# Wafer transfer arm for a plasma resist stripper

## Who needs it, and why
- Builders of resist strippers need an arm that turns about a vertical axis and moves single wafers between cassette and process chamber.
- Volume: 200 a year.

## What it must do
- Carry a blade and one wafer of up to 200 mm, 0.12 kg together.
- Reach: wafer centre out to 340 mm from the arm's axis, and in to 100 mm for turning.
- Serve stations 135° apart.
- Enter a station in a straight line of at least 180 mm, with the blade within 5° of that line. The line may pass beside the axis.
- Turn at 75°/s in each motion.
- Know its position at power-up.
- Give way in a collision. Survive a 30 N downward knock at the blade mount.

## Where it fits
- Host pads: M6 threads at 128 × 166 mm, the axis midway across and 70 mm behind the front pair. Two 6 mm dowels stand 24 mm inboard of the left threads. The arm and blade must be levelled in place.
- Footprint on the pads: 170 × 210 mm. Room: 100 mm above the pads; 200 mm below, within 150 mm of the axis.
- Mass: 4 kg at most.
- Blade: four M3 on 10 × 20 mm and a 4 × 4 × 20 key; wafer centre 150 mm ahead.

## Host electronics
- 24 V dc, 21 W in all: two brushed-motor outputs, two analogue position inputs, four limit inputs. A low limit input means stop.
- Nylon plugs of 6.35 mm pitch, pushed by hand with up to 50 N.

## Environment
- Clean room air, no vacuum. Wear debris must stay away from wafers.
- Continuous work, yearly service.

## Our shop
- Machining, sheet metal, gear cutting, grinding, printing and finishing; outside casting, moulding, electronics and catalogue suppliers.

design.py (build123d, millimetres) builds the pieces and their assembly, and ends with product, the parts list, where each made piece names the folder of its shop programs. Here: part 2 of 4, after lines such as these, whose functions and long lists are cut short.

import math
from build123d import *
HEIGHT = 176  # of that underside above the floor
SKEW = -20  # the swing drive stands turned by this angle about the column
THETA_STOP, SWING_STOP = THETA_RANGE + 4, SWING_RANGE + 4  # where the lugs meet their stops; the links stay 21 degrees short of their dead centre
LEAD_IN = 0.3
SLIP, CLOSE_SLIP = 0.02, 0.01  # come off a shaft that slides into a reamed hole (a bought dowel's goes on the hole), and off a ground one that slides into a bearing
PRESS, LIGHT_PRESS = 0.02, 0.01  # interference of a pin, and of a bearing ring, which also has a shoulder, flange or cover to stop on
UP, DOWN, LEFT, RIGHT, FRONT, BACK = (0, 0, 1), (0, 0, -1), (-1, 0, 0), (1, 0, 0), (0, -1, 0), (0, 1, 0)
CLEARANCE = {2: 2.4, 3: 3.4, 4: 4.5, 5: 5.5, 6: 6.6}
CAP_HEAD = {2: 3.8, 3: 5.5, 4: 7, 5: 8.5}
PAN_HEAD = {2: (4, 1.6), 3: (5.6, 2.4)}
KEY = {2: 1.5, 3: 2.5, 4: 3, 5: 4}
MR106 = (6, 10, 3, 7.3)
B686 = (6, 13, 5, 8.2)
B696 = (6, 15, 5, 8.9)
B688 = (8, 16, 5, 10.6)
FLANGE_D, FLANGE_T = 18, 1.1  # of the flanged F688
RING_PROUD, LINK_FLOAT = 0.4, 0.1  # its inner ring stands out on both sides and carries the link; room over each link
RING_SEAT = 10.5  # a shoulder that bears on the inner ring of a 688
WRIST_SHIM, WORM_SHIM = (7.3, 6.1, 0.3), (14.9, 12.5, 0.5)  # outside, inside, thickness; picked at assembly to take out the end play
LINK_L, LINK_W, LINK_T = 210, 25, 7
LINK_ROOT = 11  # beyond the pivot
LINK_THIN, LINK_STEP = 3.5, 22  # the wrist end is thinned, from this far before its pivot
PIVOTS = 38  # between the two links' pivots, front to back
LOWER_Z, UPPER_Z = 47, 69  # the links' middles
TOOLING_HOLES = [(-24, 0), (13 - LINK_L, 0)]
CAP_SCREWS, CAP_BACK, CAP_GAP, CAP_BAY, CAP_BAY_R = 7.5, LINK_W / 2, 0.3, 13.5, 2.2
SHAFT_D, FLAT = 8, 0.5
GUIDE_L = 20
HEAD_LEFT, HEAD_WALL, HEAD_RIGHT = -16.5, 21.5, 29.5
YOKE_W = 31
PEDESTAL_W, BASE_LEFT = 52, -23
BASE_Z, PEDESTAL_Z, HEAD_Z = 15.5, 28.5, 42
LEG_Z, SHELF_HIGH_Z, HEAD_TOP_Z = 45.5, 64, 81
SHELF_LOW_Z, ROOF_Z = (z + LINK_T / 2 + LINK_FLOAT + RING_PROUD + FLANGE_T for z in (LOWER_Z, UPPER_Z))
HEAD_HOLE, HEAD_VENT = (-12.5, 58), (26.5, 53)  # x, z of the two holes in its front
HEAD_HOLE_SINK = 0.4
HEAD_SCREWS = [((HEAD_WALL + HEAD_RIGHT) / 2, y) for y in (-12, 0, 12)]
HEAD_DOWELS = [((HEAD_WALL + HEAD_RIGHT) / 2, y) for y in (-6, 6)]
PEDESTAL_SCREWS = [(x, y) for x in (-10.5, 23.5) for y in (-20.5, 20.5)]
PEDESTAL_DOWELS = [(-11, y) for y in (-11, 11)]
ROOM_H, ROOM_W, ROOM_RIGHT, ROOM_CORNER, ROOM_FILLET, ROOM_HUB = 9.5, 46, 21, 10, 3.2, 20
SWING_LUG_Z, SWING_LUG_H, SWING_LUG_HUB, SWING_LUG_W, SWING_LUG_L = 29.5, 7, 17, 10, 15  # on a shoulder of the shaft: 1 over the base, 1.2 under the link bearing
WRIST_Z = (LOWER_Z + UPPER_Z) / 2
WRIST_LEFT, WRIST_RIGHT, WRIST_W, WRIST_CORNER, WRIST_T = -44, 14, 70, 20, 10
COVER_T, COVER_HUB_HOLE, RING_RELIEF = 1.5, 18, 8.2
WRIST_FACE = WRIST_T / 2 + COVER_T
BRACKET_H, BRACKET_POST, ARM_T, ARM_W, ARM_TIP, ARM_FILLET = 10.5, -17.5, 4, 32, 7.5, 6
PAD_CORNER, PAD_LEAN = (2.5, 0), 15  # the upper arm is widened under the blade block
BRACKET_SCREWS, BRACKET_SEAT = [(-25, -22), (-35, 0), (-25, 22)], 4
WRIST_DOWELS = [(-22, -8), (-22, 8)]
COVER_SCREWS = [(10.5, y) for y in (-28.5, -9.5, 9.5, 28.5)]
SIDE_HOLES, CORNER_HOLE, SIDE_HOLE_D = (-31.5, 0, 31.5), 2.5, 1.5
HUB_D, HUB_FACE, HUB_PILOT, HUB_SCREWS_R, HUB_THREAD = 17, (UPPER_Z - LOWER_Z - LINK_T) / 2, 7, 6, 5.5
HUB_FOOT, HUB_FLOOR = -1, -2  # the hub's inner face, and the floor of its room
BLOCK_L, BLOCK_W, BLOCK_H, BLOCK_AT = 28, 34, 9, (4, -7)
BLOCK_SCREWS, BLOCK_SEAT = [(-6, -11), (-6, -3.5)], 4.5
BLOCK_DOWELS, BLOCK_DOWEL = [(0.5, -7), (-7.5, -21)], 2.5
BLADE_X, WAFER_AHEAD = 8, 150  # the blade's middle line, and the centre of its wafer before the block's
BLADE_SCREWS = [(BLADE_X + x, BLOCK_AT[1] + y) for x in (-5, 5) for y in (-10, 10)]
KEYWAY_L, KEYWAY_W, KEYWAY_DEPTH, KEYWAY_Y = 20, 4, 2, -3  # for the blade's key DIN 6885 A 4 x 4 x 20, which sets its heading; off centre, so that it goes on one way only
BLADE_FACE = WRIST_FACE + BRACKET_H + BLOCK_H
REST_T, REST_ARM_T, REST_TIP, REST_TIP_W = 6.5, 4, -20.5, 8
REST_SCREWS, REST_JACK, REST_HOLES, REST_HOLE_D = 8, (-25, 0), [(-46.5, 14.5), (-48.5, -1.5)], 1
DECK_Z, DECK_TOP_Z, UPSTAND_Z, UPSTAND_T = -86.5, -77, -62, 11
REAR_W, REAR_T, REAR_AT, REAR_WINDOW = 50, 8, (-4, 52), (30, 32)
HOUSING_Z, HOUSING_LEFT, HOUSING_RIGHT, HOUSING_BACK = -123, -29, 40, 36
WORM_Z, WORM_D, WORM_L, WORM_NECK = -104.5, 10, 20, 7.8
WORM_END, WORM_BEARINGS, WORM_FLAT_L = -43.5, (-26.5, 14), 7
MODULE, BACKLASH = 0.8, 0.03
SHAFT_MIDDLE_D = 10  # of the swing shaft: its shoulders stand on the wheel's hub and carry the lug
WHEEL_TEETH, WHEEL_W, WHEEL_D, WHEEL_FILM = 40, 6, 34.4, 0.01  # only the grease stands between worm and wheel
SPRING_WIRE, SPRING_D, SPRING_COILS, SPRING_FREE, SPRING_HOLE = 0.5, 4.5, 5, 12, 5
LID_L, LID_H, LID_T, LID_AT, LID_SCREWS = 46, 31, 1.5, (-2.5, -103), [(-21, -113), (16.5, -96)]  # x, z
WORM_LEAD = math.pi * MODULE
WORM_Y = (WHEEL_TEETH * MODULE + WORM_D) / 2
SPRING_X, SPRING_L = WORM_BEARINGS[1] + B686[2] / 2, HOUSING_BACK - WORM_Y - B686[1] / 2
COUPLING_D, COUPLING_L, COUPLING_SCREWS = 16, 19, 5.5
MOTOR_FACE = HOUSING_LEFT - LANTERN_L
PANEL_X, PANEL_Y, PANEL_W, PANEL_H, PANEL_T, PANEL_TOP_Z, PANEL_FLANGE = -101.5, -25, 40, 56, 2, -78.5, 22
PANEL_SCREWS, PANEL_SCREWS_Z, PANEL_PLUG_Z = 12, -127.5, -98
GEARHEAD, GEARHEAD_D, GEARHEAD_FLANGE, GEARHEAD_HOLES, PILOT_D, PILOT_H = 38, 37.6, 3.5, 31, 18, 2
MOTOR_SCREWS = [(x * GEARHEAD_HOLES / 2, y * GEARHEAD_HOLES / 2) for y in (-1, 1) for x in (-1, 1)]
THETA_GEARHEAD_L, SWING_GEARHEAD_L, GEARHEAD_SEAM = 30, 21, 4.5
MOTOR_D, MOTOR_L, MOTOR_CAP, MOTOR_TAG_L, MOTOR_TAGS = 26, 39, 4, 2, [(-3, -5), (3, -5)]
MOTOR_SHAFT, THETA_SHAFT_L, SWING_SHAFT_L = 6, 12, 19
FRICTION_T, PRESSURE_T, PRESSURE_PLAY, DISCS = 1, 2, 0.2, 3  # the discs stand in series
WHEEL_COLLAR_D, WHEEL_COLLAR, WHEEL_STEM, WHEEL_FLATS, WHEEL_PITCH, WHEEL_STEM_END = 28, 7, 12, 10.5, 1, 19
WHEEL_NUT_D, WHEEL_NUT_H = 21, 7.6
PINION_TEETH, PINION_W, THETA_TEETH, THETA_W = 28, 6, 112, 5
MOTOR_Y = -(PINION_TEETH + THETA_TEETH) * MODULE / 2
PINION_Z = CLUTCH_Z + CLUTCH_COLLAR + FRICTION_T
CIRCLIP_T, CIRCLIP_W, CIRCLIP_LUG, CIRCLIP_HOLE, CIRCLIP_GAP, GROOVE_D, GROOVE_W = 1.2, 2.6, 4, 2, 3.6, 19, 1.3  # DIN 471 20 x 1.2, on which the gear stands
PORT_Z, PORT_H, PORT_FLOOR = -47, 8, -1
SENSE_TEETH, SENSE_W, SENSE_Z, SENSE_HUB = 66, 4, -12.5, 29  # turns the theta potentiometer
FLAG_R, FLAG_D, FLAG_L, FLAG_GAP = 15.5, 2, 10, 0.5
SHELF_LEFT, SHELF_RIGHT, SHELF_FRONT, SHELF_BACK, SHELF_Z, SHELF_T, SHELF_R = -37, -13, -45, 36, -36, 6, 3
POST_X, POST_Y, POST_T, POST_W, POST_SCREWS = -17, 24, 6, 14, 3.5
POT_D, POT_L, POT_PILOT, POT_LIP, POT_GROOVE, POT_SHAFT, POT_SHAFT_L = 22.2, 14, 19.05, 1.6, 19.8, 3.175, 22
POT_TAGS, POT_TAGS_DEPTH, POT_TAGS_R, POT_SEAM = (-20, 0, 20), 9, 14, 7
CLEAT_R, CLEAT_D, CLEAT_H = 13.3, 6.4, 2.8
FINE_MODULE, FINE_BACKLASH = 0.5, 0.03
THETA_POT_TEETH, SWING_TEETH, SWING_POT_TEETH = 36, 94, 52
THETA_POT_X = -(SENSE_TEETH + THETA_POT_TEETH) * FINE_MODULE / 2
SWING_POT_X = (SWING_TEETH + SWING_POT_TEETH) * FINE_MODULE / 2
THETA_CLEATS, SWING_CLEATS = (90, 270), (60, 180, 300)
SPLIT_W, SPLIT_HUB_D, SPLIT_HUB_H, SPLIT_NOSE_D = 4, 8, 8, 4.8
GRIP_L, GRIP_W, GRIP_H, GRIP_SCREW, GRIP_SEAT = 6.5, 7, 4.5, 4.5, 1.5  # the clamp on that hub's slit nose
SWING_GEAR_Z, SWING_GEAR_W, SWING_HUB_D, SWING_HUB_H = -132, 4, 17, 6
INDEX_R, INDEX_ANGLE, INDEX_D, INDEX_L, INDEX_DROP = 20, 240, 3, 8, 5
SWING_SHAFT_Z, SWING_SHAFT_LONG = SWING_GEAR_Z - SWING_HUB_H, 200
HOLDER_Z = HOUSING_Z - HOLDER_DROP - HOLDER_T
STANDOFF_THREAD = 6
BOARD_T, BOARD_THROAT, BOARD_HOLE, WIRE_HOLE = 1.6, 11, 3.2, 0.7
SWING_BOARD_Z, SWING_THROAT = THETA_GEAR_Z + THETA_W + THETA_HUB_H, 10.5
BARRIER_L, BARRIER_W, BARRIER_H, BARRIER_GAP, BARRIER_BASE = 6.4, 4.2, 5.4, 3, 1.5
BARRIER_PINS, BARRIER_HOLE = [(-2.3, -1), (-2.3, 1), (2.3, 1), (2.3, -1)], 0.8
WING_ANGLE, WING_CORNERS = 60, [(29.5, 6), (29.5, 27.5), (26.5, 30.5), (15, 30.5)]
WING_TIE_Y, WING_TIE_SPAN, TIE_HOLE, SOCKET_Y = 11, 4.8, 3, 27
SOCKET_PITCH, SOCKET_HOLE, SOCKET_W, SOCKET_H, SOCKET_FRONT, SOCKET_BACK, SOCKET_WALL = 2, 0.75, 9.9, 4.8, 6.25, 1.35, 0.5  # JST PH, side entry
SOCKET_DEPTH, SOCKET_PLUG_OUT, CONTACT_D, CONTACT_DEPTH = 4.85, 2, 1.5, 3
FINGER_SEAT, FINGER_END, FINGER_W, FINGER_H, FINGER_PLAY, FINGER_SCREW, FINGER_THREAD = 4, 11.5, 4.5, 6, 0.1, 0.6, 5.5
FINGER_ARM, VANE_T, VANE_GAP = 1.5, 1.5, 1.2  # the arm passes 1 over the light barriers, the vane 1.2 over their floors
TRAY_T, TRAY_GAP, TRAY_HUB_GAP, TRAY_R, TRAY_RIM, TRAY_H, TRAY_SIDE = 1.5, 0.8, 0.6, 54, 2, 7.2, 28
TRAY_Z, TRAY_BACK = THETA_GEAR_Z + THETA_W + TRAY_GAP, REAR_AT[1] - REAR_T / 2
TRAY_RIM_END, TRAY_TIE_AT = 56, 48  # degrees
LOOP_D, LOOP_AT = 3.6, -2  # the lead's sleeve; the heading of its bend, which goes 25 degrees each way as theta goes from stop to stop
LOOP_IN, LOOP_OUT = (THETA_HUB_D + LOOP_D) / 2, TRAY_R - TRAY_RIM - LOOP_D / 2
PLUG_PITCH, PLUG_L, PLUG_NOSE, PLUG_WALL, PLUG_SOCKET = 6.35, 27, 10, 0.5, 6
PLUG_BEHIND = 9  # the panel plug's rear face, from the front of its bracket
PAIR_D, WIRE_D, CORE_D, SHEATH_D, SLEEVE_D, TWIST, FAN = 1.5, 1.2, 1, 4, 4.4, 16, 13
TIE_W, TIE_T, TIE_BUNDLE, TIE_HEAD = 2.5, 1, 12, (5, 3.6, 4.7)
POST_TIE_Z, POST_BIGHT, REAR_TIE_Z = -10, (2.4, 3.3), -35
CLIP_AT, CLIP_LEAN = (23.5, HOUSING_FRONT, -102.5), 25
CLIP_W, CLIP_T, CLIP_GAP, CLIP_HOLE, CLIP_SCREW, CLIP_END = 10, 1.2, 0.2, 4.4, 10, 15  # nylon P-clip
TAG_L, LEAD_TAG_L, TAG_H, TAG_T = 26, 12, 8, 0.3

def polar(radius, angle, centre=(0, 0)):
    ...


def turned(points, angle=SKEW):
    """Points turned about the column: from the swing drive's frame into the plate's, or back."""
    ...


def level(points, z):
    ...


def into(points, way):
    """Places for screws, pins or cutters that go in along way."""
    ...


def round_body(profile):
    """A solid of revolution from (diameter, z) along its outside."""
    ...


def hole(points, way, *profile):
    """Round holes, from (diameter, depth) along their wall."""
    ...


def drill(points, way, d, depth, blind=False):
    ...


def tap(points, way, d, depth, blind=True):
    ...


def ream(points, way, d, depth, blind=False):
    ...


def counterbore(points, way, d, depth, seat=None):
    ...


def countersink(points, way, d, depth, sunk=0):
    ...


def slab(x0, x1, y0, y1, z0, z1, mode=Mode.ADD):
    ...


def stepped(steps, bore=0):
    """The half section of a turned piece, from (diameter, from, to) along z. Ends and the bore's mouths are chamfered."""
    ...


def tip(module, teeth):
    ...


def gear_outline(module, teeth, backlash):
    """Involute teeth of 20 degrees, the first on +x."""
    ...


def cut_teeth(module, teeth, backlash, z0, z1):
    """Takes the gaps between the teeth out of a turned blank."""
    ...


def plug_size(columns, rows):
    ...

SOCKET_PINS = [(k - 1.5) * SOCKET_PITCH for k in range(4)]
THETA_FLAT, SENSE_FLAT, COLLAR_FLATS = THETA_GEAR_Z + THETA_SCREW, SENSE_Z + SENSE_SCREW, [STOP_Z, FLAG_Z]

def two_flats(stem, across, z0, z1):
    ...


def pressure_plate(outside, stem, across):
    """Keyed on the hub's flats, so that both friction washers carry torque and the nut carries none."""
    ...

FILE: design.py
def make_pedestal():
    """The slanted walls of the room in its underside are the swing's hard stops."""
    high = HEAD_Z - PEDESTAL_Z
    root = polar(SWING_LUG_W / 2, SWING_STOP + 90)
    wall = [root, polar((ROOM_W / 2 - root[1]) / math.sin(math.radians(SWING_STOP)), SWING_STOP, root), (ROOM_RIGHT, ROOM_W / 2)]
    with BuildPart() as pedestal:
        slab(HEAD_LEFT, HEAD_RIGHT, -PEDESTAL_W / 2, PEDESTAL_W / 2, 0, high)
        with BuildSketch() as room:
            Polygon(*[(x, -y) for x, y in wall], *wall[::-1], align=None)
            fillet(room.vertices().group_by(Axis.X)[1], ROOM_FILLET)
            fillet(room.vertices().group_by(Axis.X)[-1], ROOM_CORNER)
            Circle(ROOM_HUB / 2)
        extrude(amount=ROOM_H, mode=Mode.SUBTRACT)
        ream([(0, 0, high)], DOWN, B688[1] - LIGHT_PRESS, high)
        ream(level(PEDESTAL_DOWELS, 0), UP, 3 + SLIP, 7, blind=True)
        counterbore(level(PEDESTAL_SCREWS, high), DOWN, 4, high)
        tap(level(HEAD_SCREWS, high), DOWN, 3, 8)
        ream(level(HEAD_DOWELS, high), DOWN, 3 - PRESS, 6, blind=True)
    return pedestal.part


def make_head():
    """Two yokes on one wall: the front one holds the upper link, the rear one and the pedestal the lower."""
    front, slit, shelf = -PIVOTS - YOKE_W / 2, PIVOTS - YOKE_W, SHELF_HIGH_Z - HEAD_Z
    low, leg, roof, top = (z - HEAD_Z for z in (SHELF_LOW_Z, LEG_Z, ROOF_Z, HEAD_TOP_Z))
    with BuildPart() as head:
        slab(HEAD_LEFT, HEAD_RIGHT, front, YOKE_W / 2, low, shelf)
        slab(HEAD_LEFT, HEAD_RIGHT, front, front + YOKE_W, shelf, top)
        slab(HEAD_WALL, HEAD_RIGHT, front, YOKE_W / 2, leg, low)
        slab(HEAD_WALL, HEAD_RIGHT, -YOKE_W / 2, YOKE_W / 2, 0, leg)
        slab(HEAD_LEFT, HEAD_WALL, front, front + YOKE_W, shelf, roof, Mode.SUBTRACT)
        with BuildSketch(Plane.XY.offset(low)):  # slit between the two shelves
            with Locations((HEAD_LEFT, -PIVOTS / 2)):
                SlotOverall(2 * (HEAD_WALL - HEAD_LEFT), slit)
        extrude(amount=shelf - low, mode=Mode.SUBTRACT)
        ream([(0, 0, low)], UP, B688[1] - LIGHT_PRESS, shelf - low)
        for z, way, depth in ((low, UP, top - low), (shelf, DOWN, 1), (roof, UP, 1)):  # the guide bearings slip in from inside the yoke, with retaining compound
            ream([(0, -PIVOTS, z)], way, B688[1] + SLIP, depth)
        drill([(HEAD_HOLE[0], front, HEAD_HOLE[1] - HEAD_Z)], BACK, CLEARANCE[4], YOKE_W / 2, blind=True)
        hole([(HEAD_HOLE[0], front, HEAD_HOLE[1] - HEAD_Z)], BACK, (CLEARANCE[4] + 2 * HEAD_HOLE_SINK, 0), (CLEARANCE[4], HEAD_HOLE_SINK))
        drill([(HEAD_VENT[0], front, HEAD_VENT[1] - HEAD_Z)], BACK, SIDE_HOLE_D, SIDE_HOLE_D, blind=True)
        counterbore(level(HEAD_SCREWS, shelf), DOWN, 3, shelf)
        ream(level(HEAD_DOWELS, 0), UP, 3 + SLIP, 7, blind=True)
    return head.part


# ---------------------------------------------------------------- swing drive

WHEEL_FOOT, WHEEL_SEAT = HOUSING_Z + B688[2] - WORM_Z, -WHEEL_W / 2 - FRICTION_T  # of the wheel's hub, from the worm's level
WHEEL_KEY, WHEEL_THREAD = (WHEEL_W + FRICTION_T) / 2, WHEEL_W / 2 + FRICTION_T + PRESSURE_T  # where its flats and its thread begin
WHEEL_HUB_STEPS = [(RING_SEAT, WHEEL_FOOT, WHEEL_SEAT - WHEEL_COLLAR), (WHEEL_COLLAR_D, WHEEL_SEAT - WHEEL_COLLAR, WHEEL_SEAT), (WHEEL_STEM - 2 * SLIP, WHEEL_SEAT, WHEEL_THREAD), (WHEEL_STEM, WHEEL_THREAD, WHEEL_STEM_END)]
WHEEL_SCREW = WHEEL_SEAT - WHEEL_COLLAR / 2
SWING_GEAR_STEPS = [(SWING_HUB_D, -SWING_HUB_H, 0), (tip(FINE_MODULE, SWING_TEETH), 0, SWING_GEAR_W), (RING_SEAT, SWING_GEAR_W, HOUSING_Z - SWING_GEAR_Z)]
WORM_STEPS = [(B696[0], WORM_END, WORM_BEARINGS[0] + B696[2]), (WORM_NECK, WORM_BEARINGS[0] + B696[2], -WORM_L / 2), (WORM_D + 2 * MODULE, -WORM_L / 2, WORM_L / 2), (WORM_NECK, WORM_L / 2, WORM_BEARINGS[1]), (B686[0] - CLOSE_SLIP, WORM_BEARINGS[1], WORM_BEARINGS[1] + B686[2])]
WORM_ROOT = WORM_D - 2.5 * MODULE
WORM_PHASE = WORM_LEAD / 2  # where the groove crosses +x
SHOULDERS = [z - SWING_SHAFT_Z for z in (WORM_Z + WHEEL_STEM_END, SWING_LUG_Z)]
SWING_SHAFT_STEPS = [(SHAFT_D - CLOSE_SLIP, 0, SHOULDERS[0]), (SHAFT_MIDDLE_D, *SHOULDERS), (SHAFT_D - CLOSE_SLIP, SHOULDERS[1], SWING_SHAFT_LONG)]
SWING_FLATS = [(z - SWING_SHAFT_Z, facing) for z, facing in ((SWING_GEAR_Z - SWING_HUB_H / 2, 270), (WORM_Z + WHEEL_SCREW, 90), (SWING_LUG_Z + SWING_LUG_H / 2, 180), (LOWER_Z, 270))]
SHAFT_FLAT_L = 5
SEAT_Z = PORT_Z - SWING_SHAFT_Z  # of the flag, along the shaft
VANE_Z = SWING_BOARD_Z + BOARD_T + BARRIER_BASE + VANE_GAP - PORT_Z


def worm_gap(radius):
    """Width of the worm's groove at that radius."""
    return WORM_LEAD / 2 + 2 * (radius - WORM_D / 2) * math.tan(math.radians(20))


def make_worm():
    """One start, right-handed, hardened and polished. It screws out of the wheel and leaves its far bearing behind."""
    turns, inner, outer = math.ceil(WORM_L / 2 / WORM_LEAD) + 1, WORM_ROOT / 2, WORM_D / 2 + MODULE + 0.1
    section = Face(Wire.make_polygon([(inner, 0, -worm_gap(inner) / 2), (outer, 0, -worm_gap(outer) / 2), (outer, 0, worm_gap(outer) / 2), (inner, 0, worm_gap(inner) / 2)]))
    groove = Solid.sweep(section, Wire([Edge.make_helix(WORM_LEAD, WORM_LEAD, WORM_D / 2)]), is_frenet=True)
    with BuildPart() as worm:
        revolve(stepped(WORM_STEPS), Axis((0, 0, 0), UP))
        for k in range(-turns - 1, turns):
            add(Pos(0, 0, k * WORM_LEAD + WORM_PHASE) * groove, mode=Mode.SUBTRACT)
        slab(B696[0] / 2 - FLAT, B696[0], -B696[0], B696[0], WORM_END, WORM_END + WORM_FLAT_L, Mode.SUBTRACT)
    return worm.part


def make_worm_spring():
    """Presses the worm into its wheel, and takes up their wear."""
    return make_washer(SPRING_D, SPRING_D - 2 * SPRING_WIRE, SPRING_L)


def make_wheel_hub():
    """The swing clutch's hub. Its stem ends in M12 x 1."""
    with BuildPart() as hub:
        revolve(stepped(WHEEL_HUB_STEPS, SHAFT_D), Axis.Z)
        two_flats(WHEEL_STEM, WHEEL_FLATS, WHEEL_KEY, WHEEL_STEM_END)
        tap([(0, WHEEL_COLLAR_D / 2, WHEEL_SCREW)], FRONT, 4, WHEEL_COLLAR_D / 2, blind=False)
    return hub.part


def make_swing_pressure_plate():
    return pressure_plate(WHEEL_COLLAR_D, WHEEL_STEM, WHEEL_FLATS)


def make_swing_shaft():
    with BuildPart() as shaft:
        revolve(stepped(SWING_SHAFT_STEPS), Axis.Z)
        for z, facing in SWING_FLATS:  # for the set screws of gear, wheel hub, lug and link
            with Locations(Rot(0, 0, facing)):
                slab(SHAFT_D / 2 - FLAT, SHAFT_D, -SHAFT_D / 2, SHAFT_D / 2, z - SHAFT_FLAT_L / 2, z + SHAFT_FLAT_L / 2, Mode.SUBTRACT)
        slab(FINGER_SEAT, SHAFT_D, -SHAFT_D, SHAFT_D, SEAT_Z - FINGER_H / 2, SEAT_Z + FINGER_H / 2, Mode.SUBTRACT)  # seat of the flag
        tap([(FINGER_SEAT, 0, SEAT_Z + FINGER_SCREW)], LEFT, 2, FINGER_THREAD)
    return shaft.part


def make_swing_lug():
    """Stands on the shaft's shoulder, and meets the pedestal's stops with its sides."""
    with BuildPart() as lug:
        with BuildSketch() as outline:
            Circle(SWING_LUG_HUB / 2)
            Rectangle(SWING_LUG_L, SWING_LUG_W, align=(Align.MIN, Align.CENTER))
            fillet([outline.vertices().sort_by_distance((SWING_LUG_HUB / 2, side * SWING_LUG_W / 2))[0] for side in (-1, 1)], 2)
        extrude(amount=SWING_LUG_H)
        ream([(0, 0, 0)], UP, SHAFT_D, SWING_LUG_H)
        tap([(-SWING_LUG_HUB / 2, 0, SWING_LUG_H / 2)], RIGHT, 4, SWING_LUG_HUB / 2, blind=False)
    return lug.part


def make_swing_flag():
    """Reaches out through the spindle's port and over the light barriers, and dips a vane into them."""
    top, vane, end = (FINGER_H - FINGER_PLAY) / 2, FLAG_R - VANE_T / 2, FLAG_R + VANE_T / 2
    half = [(FINGER_SEAT, FINGER_W / 2), (FINGER_END, FINGER_W / 2), (vane, FLAG_D / 2), (end, FLAG_D / 2)]
    with BuildPart() as flag:
        with BuildSketch():
            Polygon(*[(x, -y) for x, y in half], *half[::-1], align=None)
        extrude(amount=top, both=True)
        slab(FINGER_END, end, -FINGER_W, FINGER_W, FINGER_ARM - top, top, Mode.SUBTRACT)
        slab(vane, end, -FLAG_D / 2, FLAG_D / 2, VANE_Z, -top)
        drill([(FINGER_SEAT, 0, FINGER_SCREW)], RIGHT, CLEARANCE[2], FINGER_END - FINGER_SEAT)
    return flag.part


def make_swing_gear():
    """Turns the swing potentiometer, whose middle is set by the index pin."""
    with BuildPart() as gear:
        revolve(stepped(SWING_GEAR_STEPS, SHAFT_D), Axis.Z)
        cut_teeth(FINE_MODULE, SWING_TEETH, FINE_BACKLASH, 0, SWING_GEAR_W)
        tap([(0, -SWING_HUB_D / 2, -SWING_HUB_H / 2)], BACK, 3, SWING_HUB_D / 2, blind=False)
        ream([(*polar(INDEX_R, INDEX_ANGLE), 0)], UP, INDEX_D - PRESS, SWING_GEAR_W)
    return gear.part


# ---------------------------------------------------------------- arm

HUB_SCREWS = [polar(HUB_SCREWS_R, a) for a in (0, 120, 240)]
OUTER_BEARING = WRIST_FACE + BRACKET_H - ARM_T
OUTER_SHOULDER = OUTER_BEARING - WRIST_SHIM[2]
WRIST_PIN_STEPS = [(MR106[0], -WRIST_FACE, HUB_FLOOR), (HUB_PILOT, HUB_FLOOR, HUB_FOOT), (HUB_D, HUB_FOOT, HUB_FACE), (HUB_PILOT - SLIP, HUB_FACE, OUTER_SHOULDER), (MR106[0], OUTER_SHOULDER, OUTER_BEARING + MR106[2])]
GUIDE_STEPS = [(SHAFT_D - CLOSE_SLIP, -GUIDE_L / 2, GUIDE_L / 2)]


def make_link():
    """As the lower link lies; the upper one is the same piece turned over."""
    with BuildPart() as link:
        with BuildSketch() as outline:
            with Locations((-LINK_L, 0)):
                Circle(LINK_W / 2)
                Rectangle(LINK_L + LINK_ROOT, LINK_W, align=(Align.MIN, Align.CENTER))
            with Locations((-CAP_BAY, -CAP_GAP)):  # bay for the cap
                Rectangle(CAP_BAY + LINK_ROOT, LINK_W, align=Align.MIN, mode=Mode.SUBTRACT)
            fillet(outline.vertices().sort_by_distance((-CAP_BAY, -CAP_GAP))[0], CAP_BAY_R)
        extrude(amount=LINK_T / 2, both=True)
        slab(-LINK_L - LINK_W, LINK_STEP - LINK_L, -LINK_W, LINK_W, -LINK_T, LINK_T / 2 - LINK_THIN, Mode.SUBTRACT)
        drill([(0, 0, LINK_T / 2)], DOWN, SHAFT_D, LINK_T)
        ream([(-LINK_L, 0, LINK_T / 2)], DOWN, HUB_PILOT, LINK_T)
        drill([(x - LINK_L, y, LINK_T / 2) for x, y in HUB_SCREWS], DOWN, CLEARANCE[2], LINK_T)
        drill(level(TOOLING_HOLES, LINK_T / 2), DOWN, CLEARANCE[4], LINK_T)
        tap([(x, -LINK_W / 2, 0) for x in (-CAP_SCREWS, 0, CAP_SCREWS)], BACK, 4, LINK_W / 2, blind=False)
    return link.part


def make_link_cap():
    with BuildPart() as cap:
        slab(-LINK_ROOT, LINK_ROOT, CAP_GAP, CAP_BACK, -LINK_T / 2, LINK_T / 2)
        drill([(0, 0, LINK_T / 2)], DOWN, SHAFT_D, LINK_T)
        drill([(x, CAP_BACK, 0) for x in (-CAP_SCREWS, CAP_SCREWS)], FRONT, CLEARANCE[4], CAP_BACK)
    return cap.part


def make_guide_shaft():
    with BuildPart() as shaft:
        revolve(stepped(GUIDE_STEPS), Axis.Z)
        slab(-SHAFT_D / 2, SHAFT_D / 2, -SHAFT_D, FLAT - SHAFT_D / 2, -SHAFT_FLAT_L / 2, SHAFT_FLAT_L / 2, Mode.SUBTRACT)
    return shaft.part


def wrist_outline(right=WRIST_RIGHT):
    half = [(right, WRIST_W / 2), (WRIST_LEFT + WRIST_CORNER, WRIST_W / 2), (WRIST_LEFT, WRIST_W / 2 - WRIST_CORNER)]
    return half + [(x, -y) for x, y in half[::-1]]


def corner_holes():
    """Where the small hole in each of the wrist's slanted faces enters, and its way."""
    x, y = polar(CORNER_HOLE, 45, (WRIST_LEFT, WRIST_W / 2 - WRIST_CORNER))
    return [((x, side * y, 0), (*polar(1, -45 * side), 0)) for side in (-1, 1)]


def make_wrist_body():
    """The upper link's pin goes in from above, the lower link's from below."""
    top, depth = WRIST_T / 2, WRIST_T / 2 - HUB_FLOOR
    with BuildPart() as body:
        with BuildSketch():
            Polygon(*wrist_outline(), align=None)
        extrude(amount=top, both=True)
        drill([(0, -PIVOTS / 2, top)], DOWN, COVER_HUB_HOLE, depth)
        drill([(0, PIVOTS / 2, -top)], UP, COVER_HUB_HOLE, depth)
        ream([(0, -PIVOTS / 2, HUB_FLOOR)], DOWN, MR106[1] - LIGHT_PRESS, WRIST_T - depth)
        ream([(0, PIVOTS / 2, top)], DOWN, MR106[1] - LIGHT_PRESS, WRIST_T - depth)
        ream(level(WRIST_DOWELS, top), DOWN, 3 - PRESS, WRIST_T)
        tap(level(BRACKET_SCREWS, top), DOWN, 3, WRIST_T, blind=False)
        tap(level(COVER_SCREWS, top), DOWN, 2, WRIST_T, blind=False)
        tap([(WRIST_LEFT, y, 0) for y in (-REST_SCREWS, REST_SCREWS)], RIGHT, 3, 8.5)
        drill([(WRIST_RIGHT, y, 0) for y in SIDE_HOLES], LEFT, SIDE_HOLE_D, SIDE_HOLE_D, blind=True)
        for at, way in corner_holes():
            drill([at], way, SIDE_HOLE_D, SIDE_HOLE_D, blind=True)
    return body.part


def make_wrist_cover():
    with BuildPart() as cover:
        with BuildSketch():
            Polygon(*wrist_outline(), align=None)
        extrude(amount=COVER_T)
        drill([(0, -PIVOTS / 2, 0)], UP, COVER_HUB_HOLE, COVER_T)
        drill([(0, PIVOTS / 2, 0)], UP, RING_RELIEF, COVER_T)
        drill(level(BRACKET_SCREWS + WRIST_DOWELS, 0), UP, CLEARANCE[3], COVER_T)
        countersink(level(COVER_SCREWS, COVER_T), DOWN, 2, COVER_T)
    return cover.part


def wrist_bracket(pad):
    """A post on the cover and an arm over the link's end, with the outer bearing of that link."""
    pivot, under = (0, -PIVOTS / 2), BRACKET_H - ARM_T
    lean = math.degrees(math.atan2(ARM_W / 2, BRACKET_POST) - math.acos(ARM_TIP / math.hypot(ARM_W / 2, BRACKET_POST)))
    back = [polar(ARM_TIP, PAD_LEAN, pivot), PAD_CORNER, (BRACKET_POST, PAD_CORNER[1])] if pad else [polar(ARM_TIP, lean, pivot), (BRACKET_POST, pivot[1] + ARM_W / 2)]
    with BuildPart() as bracket:
        with BuildSketch():
            Polygon(*wrist_outline(BRACKET_POST), align=None)
        extrude(amount=BRACKET_H)
        with BuildSketch(Plane.XY.offset(under)):
            Polygon((BRACKET_POST, pivot[1] - ARM_W / 2), polar(ARM_TIP, -lean, pivot), *back, align=None)
            with Locations(pivot):
                Circle(ARM_TIP)
        extrude(amount=ARM_T)
        fillet(bracket.edges().filter_by(Axis.Z).sort_by_distance((*back[-1], BRACKET_H))[0], ARM_FILLET)
        ream([(*pivot, under)], UP, MR106[1] - LIGHT_PRESS, MR106[2])
        drill([(*pivot, under)], UP, RING_RELIEF, ARM_T)
        counterbore(level(BRACKET_SCREWS, BRACKET_H), DOWN, 3, BRACKET_H, BRACKET_SEAT)
        ream(level(WRIST_DOWELS, 0), UP, 3 + SLIP, BRACKET_H)
        if pad:
            tap(level(BLOCK_SCREWS, under), UP, 3, ARM_T, blind=False)
            ream(level(BLOCK_DOWELS, BRACKET_H), DOWN, BLOCK_DOWEL - PRESS, ARM_T)
    return bracket.part


def make_upper_bracket():
    return wrist_bracket(pad=True)


def make_lower_bracket():
    return wrist_bracket(pad=False)


def make_wrist_pin():
    """The link's hub and both its journals in one piece."""
    with BuildPart() as pin:
        revolve(stepped(WRIST_PIN_STEPS), Axis.Z)
        tap(level(HUB_SCREWS, HUB_FACE), DOWN, 2, HUB_THREAD)
    return pin.part


def make_blade_block():
    with BuildPart() as block:
        with BuildSketch():
            with Locations(BLOCK_AT):
                Rectangle(BLOCK_L, BLOCK_W)
        extrude(amount=BLOCK_H)
        ream(level(BLOCK_DOWELS, 0), UP, BLOCK_DOWEL + SLIP, 5, blind=True)
        counterbore(level(BLOCK_SCREWS, BLOCK_H), DOWN, 3, BLOCK_H, BLOCK_SEAT)
        tap(level(BLADE_SCREWS, BLOCK_H), DOWN, 3, BLOCK_H, blind=False)
        with BuildSketch(Plane.XY.offset(BLOCK_H)):  # keyway along the blade
            with Locations((BLADE_X, KEYWAY_Y)):
                SlotOverall(KEYWAY_L, KEYWAY_W, rotation=90)
        extrude(amount=-KEYWAY_DEPTH, mode=Mode.SUBTRACT)
    return block.part

def make_blade_rest():
    """Reaches over the upper bracket; a jack screw lifts its tip under the ear of the blade's head, and so levels the blade from side to side."""
    half, back = WRIST_W / 2 - WRIST_CORNER, WRIST_LEFT - REST_T
    with BuildPart() as rest:
        slab(back, WRIST_LEFT, -half, half, -WRIST_FACE, BLADE_FACE)
        with BuildSketch(Plane.XY.offset(BLADE_FACE)):
            Polygon((WRIST_LEFT, -half), (REST_TIP, -REST_TIP_W / 2), (REST_TIP, REST_TIP_W / 2), (WRIST_LEFT, half), align=None)
        extrude(amount=-REST_ARM_T)
        counterbore([(back, y, 0) for y in (-REST_SCREWS, REST_SCREWS)], RIGHT, 3, REST_T)
        tap([(*REST_JACK, BLADE_FACE)], DOWN, 3, REST_ARM_T, blind=False)
        drill([(x, -half, z) for x, z in REST_HOLES], BACK, REST_HOLE_D, 2, blind=True)
    return rest.part


# ---------------------------------------------------------------- bought parts


def hex_socket(z, flats, depth):
    extrude(Plane.XY.offset(z) * Face(Wire.make_polygon([polar(flats / math.sqrt(3), 60 * k) for k in range(6)])), depth, dir=DOWN, mode=Mode.SUBTRACT)


def shank(d, length):
    return [(0.77 * d, -length), (d, 0.12 * d - length)]


def make_cap_screw(d, length):
    with BuildPart() as screw:
        add(round_body([*shank(d, length), (d, 0), (CAP_HEAD[d], 0), (CAP_HEAD[d], 0.9 * d), (0.9 * CAP_HEAD[d], d)]))
        hex_socket(d, KEY[d], 0.55 * d)
    return screw.part


def make_flat_screw(d, length):
    with BuildPart() as screw:
        add(round_body([*shank(d, length), (d, -0.62 * d), (2.24 * d, 0)]))
        hex_socket(0, 0.63 * d, 0.44 * d)
    return screw.part


def make_pan_screw(d, length):
    across, high = PAN_HEAD[d]
    with BuildPart() as screw:
        add(round_body([*shank(d, length), (d, 0), (across, 0), (across, 0.45 * high), (0.6 * across, high)]))
        with Locations((0, 0, high)):  # cross recess
            for angle in (0, 90):
                Box(0.5 * across, 0.12 * across, 1.2 * high, rotation=(0, 0, angle), mode=Mode.SUBTRACT)
    return screw.part


def make_set_screw(d, length):
    with BuildPart() as screw:
        add(round_body([*shank(d, length), (d, 0)]))
        hex_socket(0, d / 2, 0.39 * min(length, 2 * d))
    return screw.part


def make_dowel(d, length):
    with BuildPart() as pin:
        Cylinder(d / 2, length, align=(Align.CENTER, Align.CENTER, Align.MIN))
        chamfer(pin.edges().filter_by(GeomType.CIRCLE), d / 10)
    return pin.part


def make_washer(outside, inside, thick):
    with BuildPart() as washer:
        with BuildSketch():
            Circle(outside / 2)
            Circle(inside / 2, mode=Mode.SUBTRACT)
        extrude(amount=thick)
    return washer.part


def make_nut(d, flats, high, collar=0):
    with BuildPart() as nut:
        with BuildSketch():
            RegularPolygon(flats / 2, 6, major_radius=False)
        extrude(amount=high)
        add(round_body([(flats, 0), (1.2 * flats, 0.08 * flats), (1.2 * flats, high - 0.08 * flats), (flats, high)]), mode=Mode.INTERSECT)
        if collar:
            add(round_body([(0.94 * flats, high), (0.8 * flats, high + collar)]))
        drill([(0, 0, 0)], UP, d, high + collar)
    return nut.part


def make_slotted_nut():
    """Four slots for a hook, and a nylon ring that locks it."""
    with BuildPart() as nut:
        add(round_body([(WHEEL_NUT_D - 3, 0), (WHEEL_NUT_D, 1), (WHEEL_NUT_D, 5), (WHEEL_NUT_D - 3, 5), (WHEEL_NUT_D - 4, WHEEL_NUT_H)]))
        with PolarLocations(WHEEL_NUT_D / 2, 4):
            Box(3, 3, 2 * WHEEL_NUT_H, mode=Mode.SUBTRACT)
        drill([(0, 0, 0)], UP, WHEEL_STEM, WHEEL_NUT_H)
    return nut.part


def make_circlip():
    """As it sits in its groove, the gap toward -y."""
    inner, across = GROOVE_D / 2, (CIRCLIP_GAP + CIRCLIP_LUG) / 2
    down = math.sqrt((inner + CIRCLIP_LUG - CIRCLIP_HOLE) ** 2 - across**2)
    with BuildPart() as ring:
        with BuildSketch() as outline:
            with Locations((0, 0.2 * CIRCLIP_W)):
                Circle(inner + 0.8 * CIRCLIP_W)
            with Locations((-across, -0.6 * inner), (across, -0.6 * inner)):
                Rectangle(CIRCLIP_LUG, inner + CIRCLIP_LUG, align=(Align.CENTER, Align.MAX))
            Circle(inner + CIRCLIP_LUG, mode=Mode.INTERSECT)
            Circle(inner, mode=Mode.SUBTRACT)
            Rectangle(CIRCLIP_GAP, inner + 2 * CIRCLIP_LUG, align=(Align.CENTER, Align.MAX), mode=Mode.SUBTRACT)
            fillet(outline.vertices(), 0.15 * CIRCLIP_W)
            with Locations((-across, -down), (across, -down)):
                Circle(CIRCLIP_HOLE / 2, mode=Mode.SUBTRACT)
        extrude(amount=CIRCLIP_T)
    return ring.part


def wheel_flank(height, y, side):
    """The point of the wheel's flank that the worm's thread touches y from the column, that far over the worm's axis."""
    pitch, slope, inward = MODULE * WHEEL_TEETH / 2, math.tan(math.radians(20)), WORM_Y - y
    radius, rise = math.hypot(inward, height), WORM_LEAD / (2 * math.pi)
    flank = side * (WORM_LEAD - worm_gap(radius) + WHEEL_FILM) / 2 - rise * math.atan2(height, inward)
    touch = (pitch - y) / (side * slope * inward / radius - rise * height / radius**2)
    return turned([(touch, y)], math.degrees((touch - flank) / pitch))[0]


def make_worm_wheel():
    """Throated, so that its teeth bear along lines. It turns on its hub, between two friction washers."""
    throat, sections = WORM_D / 2 - MODULE, []
    for height in (k * (WHEEL_W + 0.2) / 6 for k in range(-3, 4)):
        root, top = WORM_Y - math.sqrt((WORM_D / 2 + 1.25 * MODULE) ** 2 - height**2), min(WHEEL_D / 2, WORM_Y - math.sqrt(throat**2 - height**2))
        flanks = [[Vector(*wheel_flank(height, root + (top - root) * k / 6, side), height) for k in range(7)] for side in (-1, 1)]
        feet = [Vector(flank[0].X, root, height) for flank in flanks]
        lines = [(flanks[0][0], feet[0]), feet, (feet[1], flanks[1][0]), (flanks[1][-1], flanks[0][-1])]
        sections.append(Wire([*[Edge.make_spline(flank, parameters=list(range(7))) for flank in flanks], *[Edge.make_line(*ends) for ends in lines]]))
    gap = Solid.make_loft(sections)
    with BuildPart() as wheel:
        Cylinder(WHEEL_D / 2, WHEEL_W)
        Torus(WORM_Y, throat, mode=Mode.SUBTRACT)
        with PolarLocations(0, WHEEL_TEETH):
            add(gap, mode=Mode.SUBTRACT)
        for z, way in ((-WHEEL_W / 2, UP), (WHEEL_W / 2, DOWN)):
            ream([(0, 0, z)], way, WHEEL_STEM, WHEEL_W)
    return wheel.part


def make_standoff(length):
    """M3, its stud up into the work."""
    with BuildPart() as standoff:
        with BuildSketch():
            RegularPolygon(2.75, 6, major_radius=False)
        extrude(amount=-length)
        Cylinder(1.5, STANDOFF_THREAD, align=(Align.CENTER, Align.CENTER, Align.MIN))
        drill([(0, 0, -length)], UP, 3, STANDOFF_THREAD)
    return standoff.part


def ball_track(width, split, play=0):
    """The row of balls, as a bead on the outer ring that runs in the inner ring's groove."""
    return Pos(0, 0, width / 2) * Solid.make_torus(split / 2 + 0.2, width / 10 + 0.15 + play)


def make_inner_ring(bore, outside, width, split, proud=0):
    with BuildPart() as ring:
        add(Pos(0, 0, -proud) * make_washer(split, bore, width + 2 * proud))
        add(ball_track(width, split, 0.02), mode=Mode.SUBTRACT)
    return ring.part


def make_outer_ring(bore, outside, width, split, flanged=False):
    with BuildPart() as ring:
        add(make_washer(outside, split + 0.4, width))
        chamfer(ring.edges().filter_by(GeomType.CIRCLE).group_by(SortBy.RADIUS)[-1], 0.2)
        add(ball_track(width, split))
        if flanged:
            add(Pos(0, 0, width - FLANGE_T) * make_washer(FLANGE_D, split + 0.4, FLANGE_T))
    return ring.part


def make_wave_washer(outside, inside, sheet, high):
    wave = (high - sheet) / 2
    rim = lambda d: Edge.make_spline([(*polar(d / 2, a), wave + wave * math.cos(math.radians(3 * a))) for a in range(0, 360, 10)], periodic=True)
    with BuildPart() as washer:
        extrude(Face.make_surface_from_curves(rim(inside), rim(outside)), amount=sheet, dir=UP)
    return washer.part


def make_disc_spring(outside, inside, sheet, high):
    with BuildPart() as disc:
        with BuildSketch(Plane.XZ):
            Polygon((outside / 2, 0), (outside / 2, sheet), (inside / 2, high), (inside / 2, high - sheet), align=None)
        revolve(axis=Axis.Z)
    return disc.part


def seam(d, z):
    """The groove where two cans meet, for the outside of a round body."""
    return [(d, z - 0.3), (d - 0.6, z), (d, z + 0.3)]


def make_gearhead(length):
    """Its flange seats on z = 0, its shaft points up."""
    with BuildPart() as gearhead:
        with BuildSketch():
            RectangleRounded(GEARHEAD, GEARHEAD, 1.5)
        extrude(amount=-GEARHEAD_FLANGE)
        add(round_body([(GEARHEAD_D - 2, -length), (GEARHEAD_D, 1 - length), *seam(GEARHEAD_D, GEARHEAD_SEAM - length), (GEARHEAD_D, -GEARHEAD_FLANGE)]))
        add(round_body([(PILOT_D - 2 * SLIP, 0), (PILOT_D - 2 * SLIP, PILOT_H - LEAD_IN), (PILOT_D - 1, PILOT_H)]))
        drill(level(MOTOR_SCREWS, 0), DOWN, 3.2, GEARHEAD_FLANGE)
        drill([(0, 0, PILOT_H)], DOWN, MOTOR_SHAFT + 0.06, PILOT_H + 12)
    return gearhead.part


def make_motor():
    with BuildPart() as motor:
        Cylinder(MOTOR_D / 2, MOTOR_L, align=(Align.CENTER, Align.CENTER, Align.MAX))
    return motor.part


def make_brush_cap():
    with BuildPart() as cap:
        Cylinder(MOTOR_D / 2, MOTOR_CAP, align=(Align.CENTER, Align.CENTER, Align.MAX))
        fillet(cap.faces().sort_by(Axis.Z)[0].edges(), 0.6)
        with Locations((0, 0, -MOTOR_CAP)):
            Cylinder(3, 1, align=(Align.CENTER, Align.CENTER, Align.MAX))
            with Locations(*MOTOR_TAGS):  # solder tags
                Box(2, 0.5, MOTOR_TAG_L, align=(Align.CENTER, Align.CENTER, Align.MAX))
    return cap.part


def make_motor_shaft(length):
    with BuildPart() as shaft:
        revolve(stepped([(MOTOR_SHAFT - SLIP, -11.9, length)]), Axis.Z)
        slab(-MOTOR_SHAFT, MOTOR_SHAFT, -MOTOR_SHAFT, FLAT - MOTOR_SHAFT / 2, length - 8, length, Mode.SUBTRACT)
    return shaft.part


def make_coupling():
    with BuildPart() as coupling:
        revolve(stepped([(COUPLING_D, -COUPLING_L / 2, COUPLING_L / 2)], MOTOR_SHAFT), Axis.Z)
        for k in range(4):  # the slits that let it bend
            with Locations(Pos(0, 0, 1.4 * k - 2.1) * Rot(0, 0, 90 * k)):
                slab(-COUPLING_D / 4, COUPLING_D, -COUPLING_D, COUPLING_D, -0.25, 0.25, Mode.SUBTRACT)
        drill([(COUPLING_D / 2, 0, z) for z in (-COUPLING_SCREWS, COUPLING_SCREWS)], LEFT, 3, COUPLING_D / 2)
    return coupling.part


def make_pot(pilot):
    """Its flange seats on z = 0, its three tags point to +x."""
    with BuildPart() as pot:
        add(round_body([(POT_D - 1, -POT_L), (POT_D, 0.5 - POT_L), *seam(POT_D, -POT_SEAM), (POT_D, -2 * POT_LIP), (POT_GROOVE, -2 * POT_LIP), (POT_GROOVE, -POT_LIP), (POT_D, -POT_LIP), (POT_D, 0), (POT_PILOT - SLIP, 0), (POT_PILOT - SLIP, pilot)]))
        with Locations(*[Rot(0, 0, a) * Pos(POT_TAGS_R, 0, -POT_TAGS_DEPTH) * Rot(0, 90, 0) for a in POT_TAGS]):
            Cylinder(0.75, 4, align=(Align.CENTER, Align.CENTER, Align.MAX))
        drill([(0, 0, pilot)], DOWN, POT_SHAFT + 0.06, pilot + 10)
    return pot.part


def make_pot_shaft():
    with BuildPart() as shaft:
        revolve(stepped([(POT_SHAFT - SLIP, -9.9, POT_SHAFT_L)]), Axis.Z)
    return shaft.part


def make_cleat():
    """Hangs from z = 0; its lip, toward -x, holds the potentiometer's flange."""
    with BuildPart() as cleat:
        add(Pos(0, 0, -CLEAT_H) * make_washer(CLEAT_D, 2.2, CLEAT_H))
        drill([(-CLEAT_R, 0, 0)], DOWN, POT_D + 0.2, POT_LIP)
    return cleat.part


def make_split_gear(teeth):
    """Two wheels that a spring turns against each other, on a hub below with a slit nose."""
    with BuildPart() as gear:
        extrude(gear_outline(FINE_MODULE, teeth, FINE_BACKLASH), SPLIT_W, dir=UP)
        add(Pos(0, 0, SPLIT_W / 2 - 0.15) * make_washer(tip(FINE_MODULE, teeth) + 1, SPLIT_HUB_D, 0.3), mode=Mode.SUBTRACT)
        add(round_body([(SPLIT_NOSE_D, -SPLIT_HUB_H), (SPLIT_NOSE_D, GRIP_H - SPLIT_HUB_H), (SPLIT_HUB_D, GRIP_H - SPLIT_HUB_H), (SPLIT_HUB_D, SPLIT_W + 1)]))
        drill([(0, 0, -SPLIT_HUB_H)], UP, POT_SHAFT, SPLIT_HUB_H + SPLIT_W + 1)
        slab(-SPLIT_NOSE_D, SPLIT_NOSE_D, -0.2, 0.2, -SPLIT_HUB_H, GRIP_H - SPLIT_HUB_H, Mode.SUBTRACT)
    return gear.part


def make_gear_clamp():
    """Slit toward +x, where its screw goes in from -y."""
    with BuildPart() as clamp:
        slab(-GRIP_W / 2, GRIP_L, -GRIP_W / 2, GRIP_W / 2, -GRIP_H / 2, GRIP_H / 2)
        slab(GRIP_SCREW - 2, GRIP_L, -GRIP_W, -GRIP_SEAT, -GRIP_H, GRIP_H, Mode.SUBTRACT)
        slab(0, GRIP_L, -0.2, 0.2, -GRIP_H, GRIP_H, Mode.SUBTRACT)
        Cylinder(SPLIT_NOSE_D / 2, GRIP_H, mode=Mode.SUBTRACT)
        drill([(GRIP_SCREW, 0, 0)], FRONT, CLEARANCE[2], GRIP_SEAT)
        drill([(GRIP_SCREW, 0, 0)], BACK, 2, GRIP_W / 2)
    return clamp.part


def make_light_barrier():
    with BuildPart() as barrier:
        slab(-BARRIER_L / 2, BARRIER_L / 2, -BARRIER_W / 2, BARRIER_W / 2, 0, BARRIER_H)
        slab(-BARRIER_GAP / 2, BARRIER_GAP / 2, -BARRIER_W, BARRIER_W, BARRIER_BASE, BARRIER_H, Mode.SUBTRACT)
        with Locations(*BARRIER_PINS):
            Cylinder(0.3, BOARD_T + 1, align=(Align.CENTER, Align.CENTER, Align.MAX))
    return barrier.part


def make_board_socket():
    """Hangs under z = 0 on its four pins, its mouth toward -y."""
    inside = SOCKET_W / 2 - SOCKET_WALL
    with BuildPart() as socket:
        slab(-SOCKET_W / 2, SOCKET_W / 2, -SOCKET_FRONT, SOCKET_BACK, -SOCKET_H, 0)
        slab(-inside, inside, -SOCKET_FRONT, SOCKET_DEPTH - SOCKET_FRONT, SOCKET_WALL - SOCKET_H, -SOCKET_WALL, Mode.SUBTRACT)
        with Locations(*[(x, 0) for x in SOCKET_PINS]):
            Cylinder(0.3, BOARD_T + 1, align=(Align.CENTER, Align.CENTER, Align.MIN))
    return socket.part


def make_board_plug():
    """As it sits in the socket, which grips its sides; the wires enter from -y."""
    inside, rear = SOCKET_W / 2 - SOCKET_WALL + PRESS, -SOCKET_FRONT - SOCKET_PLUG_OUT
    with BuildPart() as plug:
        slab(-inside, inside, rear, SOCKET_DEPTH - SOCKET_FRONT, SOCKET_WALL - SOCKET_H, -SOCKET_WALL)
        slab(-SOCKET_W / 2, SOCKET_W / 2, rear, rear + SOCKET_PLUG_OUT / 2, -SOCKET_H, -SOCKET_WALL)  # grip
        drill([(x, rear, -SOCKET_H / 2) for x in SOCKET_PINS], BACK, CONTACT_D, CONTACT_DEPTH)
    return plug.part


def plug_ways(columns, rows):
    return [((i - (columns - 1) / 2) * PLUG_PITCH, (j - (rows - 1) / 2) * PLUG_PITCH) for j in range(rows) for i in range(columns)]


def make_plug(columns, rows, panel=False):
    """The wires enter at z = 0. The panel plug's contacts stand in silos toward -z, the others' in a shroud."""
    long, wide = plug_size(columns, rows)
    body, ways = PLUG_L - PLUG_NOSE * panel, plug_ways(columns, rows)
    with BuildPart() as plug:
        with BuildSketch():
            RectangleRounded(long, wide, 1)
        extrude(amount=-body)
        with BuildSketch(Plane.XY.offset(PLUG_NOSE - PLUG_L)):
            with Locations(*ways):
                RectangleRounded(PLUG_PITCH - 0.8, PLUG_PITCH - 0.8, 1.8)
        extrude(amount=-PLUG_NOSE, mode=Mode.ADD if panel else Mode.SUBTRACT)
        slab(-0.8, 0.8, wide / 2, wide / 2 + 1, -body, -PLUG_BEHIND * panel)  # polarising rib
        if panel:  # a flange before the panel, and two sprung ears whose barbs catch behind it
            slab(-long / 2 - 3.5, long / 2 + 3.5, -wide / 2 - 3, wide / 2 + 3, -PLUG_BEHIND - 2, -PLUG_BEHIND)
            slab(-long / 2 - 7, long / 2 + 7, -wide / 2 + 1, wide / 2 - 1, -PLUG_BEHIND - 2, -PLUG_BEHIND)
            ear = [(1.2, -PLUG_BEHIND), (2, -PLUG_BEHIND), (2, PANEL_T + 0.1 - PLUG_BEHIND), (2.7, PANEL_T + 0.1 - PLUG_BEHIND), (2, -2), (1.2, -2)]
            drill(level(ways, -PLUG_L), UP, 3.4, PLUG_NOSE)
        else:  # ramps for the latches of the mating plug
            ear = [(0, 6 - body), (1, 6 - body), (0, 2 - body)]
        for side in (-1, 1):
            extrude(Face(Wire.make_polygon([(side * (long / 2 + x), -2, z) for x, z in ear])), 4, dir=BACK)
        drill(level(ways, 0), DOWN, 4.6, PLUG_SOCKET)
    return plug.part


def make_cable_tie(bundle, bight=False):
    """Closed round a bundle along z. A bight under its head leaves room for a lead."""
    r = bundle / 2
    with BuildPart() as tie:
        with BuildSketch():
            for reach, mode in ((r + TIE_T, Mode.ADD), (r, Mode.SUBTRACT)):
                Circle(reach, mode=mode)
                if bight:
                    Rectangle(reach, reach, rotation=45, align=Align.MAX, mode=mode)
        extrude(amount=TIE_W / 2, both=True)
        with Locations((0, -r * math.sqrt(1 + bight) - TIE_HEAD[1] / 2 - 0.1)):
            Box(*TIE_HEAD)
    return tie.part


def closed_tie(corners, head, size):
    """Closed round these corners."""
    with BuildPart() as tie:
        with BuildSketch():
            Polygon(*corners, align=None)
            offset(amount=TIE_T)
            Polygon(*corners, align=None, mode=Mode.SUBTRACT)
        extrude(amount=TIE_W / 2, both=True)
        with Locations(head):
            Box(*size)
    return tie.part


def make_post_tie(thick, wide):
    """Closed round a post, with a lead in its bight toward +y."""
    half = [(thick / 2, -wide / 2), (thick / 2, wide / 2), (POST_BIGHT[0] / 2, wide / 2 + POST_BIGHT[1])]
    head = (-(thick + TIE_HEAD[1]) / 2 - 0.1, (wide - TIE_HEAD[0]) / 2)
    return closed_tie(half + [(-x, y) for x, y in half[::-1]], head, (TIE_HEAD[1], TIE_HEAD[0], TIE_HEAD[2]))


def make_board_tie():
    """Through two holes in the board, whose underside is y = 0, and round the sleeve below it."""
    half = [(LOOP_D / 4, -LOOP_D), (WING_TIE_SPAN / 2, -LOOP_D / 2), (WING_TIE_SPAN / 2, BOARD_T)]
    return closed_tie(half + [(-x, y) for x, y in half[::-1]], (0, BOARD_T + TIE_HEAD[1] / 2 + 0.1), TIE_HEAD)


def make_tray_tie():
    """Through the tray's floor, whose underside is y = 0, and round the sleeve and the rim, whose outside is x = 0."""
    inner = -TRAY_RIM - LOOP_D
    corners = [(inner, 0), (0, 0), (0, TRAY_H), (-TRAY_RIM, TRAY_H), (inner, TRAY_T + 0.8 * LOOP_D)]
    return closed_tie(corners, (TIE_HEAD[1] / 2 + 0.1, TRAY_H / 2), (TIE_HEAD[1], TIE_HEAD[0], TIE_HEAD[2]))


def make_cable_clip():
    """Its legs lie on z = 0 toward +x, the cable runs along y."""
    loop = SHEATH_D / 2 + CLIP_T
    with BuildPart() as clip:
        with BuildSketch(Plane.XZ):
            with Locations((0, loop)):
                Circle(loop)
            Rectangle(CLIP_END, 2 * CLIP_T + CLIP_GAP, align=Align.MIN)
            with Locations((0, loop)):
                Circle(SHEATH_D / 2, mode=Mode.SUBTRACT)
            with Locations((0, CLIP_T)):
                Rectangle(CLIP_END, CLIP_GAP, align=Align.MIN, mode=Mode.SUBTRACT)
        extrude(amount=CLIP_W / 2, both=True)
        fillet(clip.edges().filter_by(Axis.Z).group_by(Axis.X)[-1], 0.4 * CLIP_W)
        drill([(CLIP_SCREW, 0, 0)], UP, CLIP_HOLE, 2 * loop)
    return clip.part


def make_tag(length):
    """A blank flag label, wrapped round a cable along x."""
    with BuildPart() as tag:
        add(Pos(-4, 0, 0) * Rot(0, 90, 0) * make_washer(SHEATH_D + 0.2 + 2 * TAG_T, SHEATH_D + 0.2, 8))
        slab(-length / 2, length / 2, -TAG_T / 2, TAG_T / 2, SHEATH_D / 2 + 0.2, SHEATH_D / 2 + TAG_H)
    return tag.part


# ---------------------------------------------------------------- places

PLATE = Pos(0, 0, HEIGHT)
DRIVE = PLATE * Rot(0, 0, SKEW)
OVER = Rot(180, 0, 0)
LINKS = [PLATE * Pos(0, 0, LOWER_Z), PLATE * Pos(0, -PIVOTS, UPPER_Z) * OVER]
PIVOT_FEET = [PLATE * Pos(0, y, z - LINK_T / 2) for y, z in ((0, LOWER_Z), (-PIVOTS, UPPER_Z))]
LINK_BEARINGS = [foot * place for foot in PIVOT_FEET for place in (Pos(0, 0, -RING_PROUD - B688[2]), Pos(0, 0, LINK_T + LINK_FLOAT + RING_PROUD + B688[2]) * OVER)]
WRIST = PLATE * Pos(-LINK_L, -PIVOTS / 2, WRIST_Z)
WRIST_SIDES = [WRIST * OVER, WRIST]  # the lower link's side, then the upper link's
WRIST_PINS = [side * Pos(0, -PIVOTS / 2, 0) for side in WRIST_SIDES]
WRIST_BEARINGS = [pin * Pos(0, 0, z) for pin in WRIST_PINS for z in (-WRIST_T / 2, OUTER_BEARING)]
THETA_MOTOR = PLATE * Pos(0, MOTOR_Y, DECK_Z)
CLUTCH = PLATE * Pos(0, MOTOR_Y, PINION_Z)
WHEEL = PLATE * Pos(0, 0, WORM_Z)
WORM = DRIVE * Location(Plane((0, WORM_Y, WORM_Z), FRONT, RIGHT))
SWING_MOTOR = WORM * Pos(0, 0, MOTOR_FACE) * Rot(0, 0, 90)
COUPLING = WORM * Pos(0, 0, (WORM_END + MOTOR_FACE + SWING_SHAFT_L) / 2)
LANTERN = DRIVE * Pos(HOUSING_LEFT, WORM_Y, WORM_Z)
COLLARS = [PLATE * Pos(0, 0, z) for z in COLLAR_FLATS]
POTS = [PLATE * Pos(THETA_POT_X, 0, SHELF_Z) * Rot(0, 0, 180), DRIVE * Pos(SWING_POT_X, 0, HOLDER_Z)]
CLEATS = [pot * Rot(0, 0, a) * Pos(CLEAT_R, 0, 0) for pot, angles in zip(POTS, (THETA_CLEATS, SWING_CLEATS)) for a in angles]
SWING_MESH = (180 + SKEW * SWING_TEETH) / SWING_POT_TEETH
SPLIT_GEARS = [POTS[0] * Pos(0, 0, SENSE_Z - SHELF_Z) * Rot(0, 0, 180 / THETA_POT_TEETH), POTS[1] * Pos(0, 0, SWING_GEAR_Z + (SWING_GEAR_W - SPLIT_W) / 2 - HOLDER_Z) * Rot(0, 0, SWING_MESH)]
GEAR_CLAMPS = [gear * Pos(0, 0, GRIP_H / 2 - SPLIT_HUB_H) * Rot(0, 0, 180) for gear in SPLIT_GEARS]
BOARDS = [PLATE * Pos(0, 0, SHELF_Z - BOARD_T), PLATE * Pos(0, 0, SWING_BOARD_Z)]
WING = BOARDS[1] * Rot(0, 0, WING_ANGLE) * Pos(LOOP_IN, 0, 0)
SOCKET = WING * Pos(0, SOCKET_Y, 0)
TRAY = DRIVE * Pos(0, 0, TRAY_Z)
LID = DRIVE * Location(Plane((LID_AT[0], HOUSING_BACK + LID_T, LID_AT[1]), RIGHT, FRONT))
WORM_SPRING = DRIVE * into([(SPRING_X, HOUSING_BACK, WORM_Z)], BACK)[0]
THETA_DISCS_Z = PINION_W + FRICTION_T + PRESSURE_T
PANEL = DRIVE * Pos(PANEL_X, PANEL_Y, PANEL_TOP_Z)
PANEL_PLUG = DRIVE * Location(Plane((PANEL_X, PANEL_Y + PLUG_BEHIND, PANEL_PLUG_Z), UP, BACK))


def stack(seat, disc):
    """The places of disc springs in series."""
    return [seat * Pos(0, 0, (k + k % 2) * disc[3]) * Rot(180 * (k % 2), 0, 0) for k in range(DISCS)]


def hanging(rear, way, across):
    """The place of a plug that hangs on its lead, which leaves its rear along way."""
    way, across = Vector(way).normalized(), Vector(across)
    return PLATE * Location(Plane(rear, across - way * across.dot(way), way))


THETA_POT_PLUG = hanging((-71, -66, -51), (9, 0, 4), UP)
THETA_MOTOR_PLUG = hanging((-71, -62, -78), (3, -7, 6), RIGHT)
THETA_LIMIT_PLUG = hanging((-88, -66, -102), (4, 0, 10), RIGHT)
SWING_POT_PLUG = hanging((-7, -13, -158.7), (9, 1, 3), (0, -1, 1))
SWING_MOTOR_PLUG = hanging((-4, -31, -147), (3, -2, 9), RIGHT)
TIES = [hanging((-53, -64, -56), (5, 0, 7), BACK), hanging((-52, -64, -70), (0, 2, 12), RIGHT), hanging((-34, -64, -80), (9, -1, 6), (0, 2, -1))]
WHITE_TIES = [hanging((-81, -66, -76), (5, 0, 9), RIGHT), hanging((-59, -69, -59), (9, 4, 7), (1, 0, -1))]
MOTOR_TIES = [THETA_MOTOR * Pos(0, 0, -THETA_GEARHEAD_L - 6) * Rot(0, 0, 15), SWING_MOTOR * Pos(0, 0, -SWING_GEARHEAD_L - 28.5) * Rot(0, 0, 28)]
POST_TIES = [PLATE * Pos(POST_X, -POST_Y, POST_TIE_Z) * OVER, PLATE * Pos(POST_X, POST_Y, POST_TIE_Z)]
REAR_BAR = (REAR_W - REAR_WINDOW[0]) / 2
REAR_TIE = DRIVE * Pos(REAR_AT[0] + (REAR_W - REAR_BAR) / 2, REAR_AT[1], REAR_TIE_Z) * Rot(0, 0, 180)
BOARD_TIE = WING * Pos(0, WING_TIE_Y, 0) * Rot(90, 0, 0)
TRAY_TIE = TRAY * Rot(0, 0, TRAY_TIE_AT) * Pos(TRAY_R, 0, 0) * Rot(90, 0, 0)
CLIP = PLATE * Location(Plane(CLIP_AT, UP, FRONT)) * Rot(0, 0, -CLIP_LEAN)
TAG = hanging((-41, -64, -48.5), UP, RIGHT)
LEAD_TAGS = [hanging((-69.5, -63.7, -67), (1, 0, -1.6), (1.6, 0, 1)), hanging((-83.7, -66, -86), (-3, -9, 1), (3, 0, 10))]

# ---------------------------------------------------------------- harness

# The leads' ways under the plate, each from its terminals to its plug
THETA_MOTOR_WAY = [(1, -67.5, -161.7), (3, -71.3, -155), (4, -70.5, -140), (4, -70.7, -124.5), (0.5, -72, -119), (-9, -71.5, -118.7), (-19, -68, -114), (-29, -68, -95), (-36, -68, -84), (-35, -67, -77), (-31, -68, -67), (-38, -69, -58), (-54, -67, -56), (-63, -71, -63)]
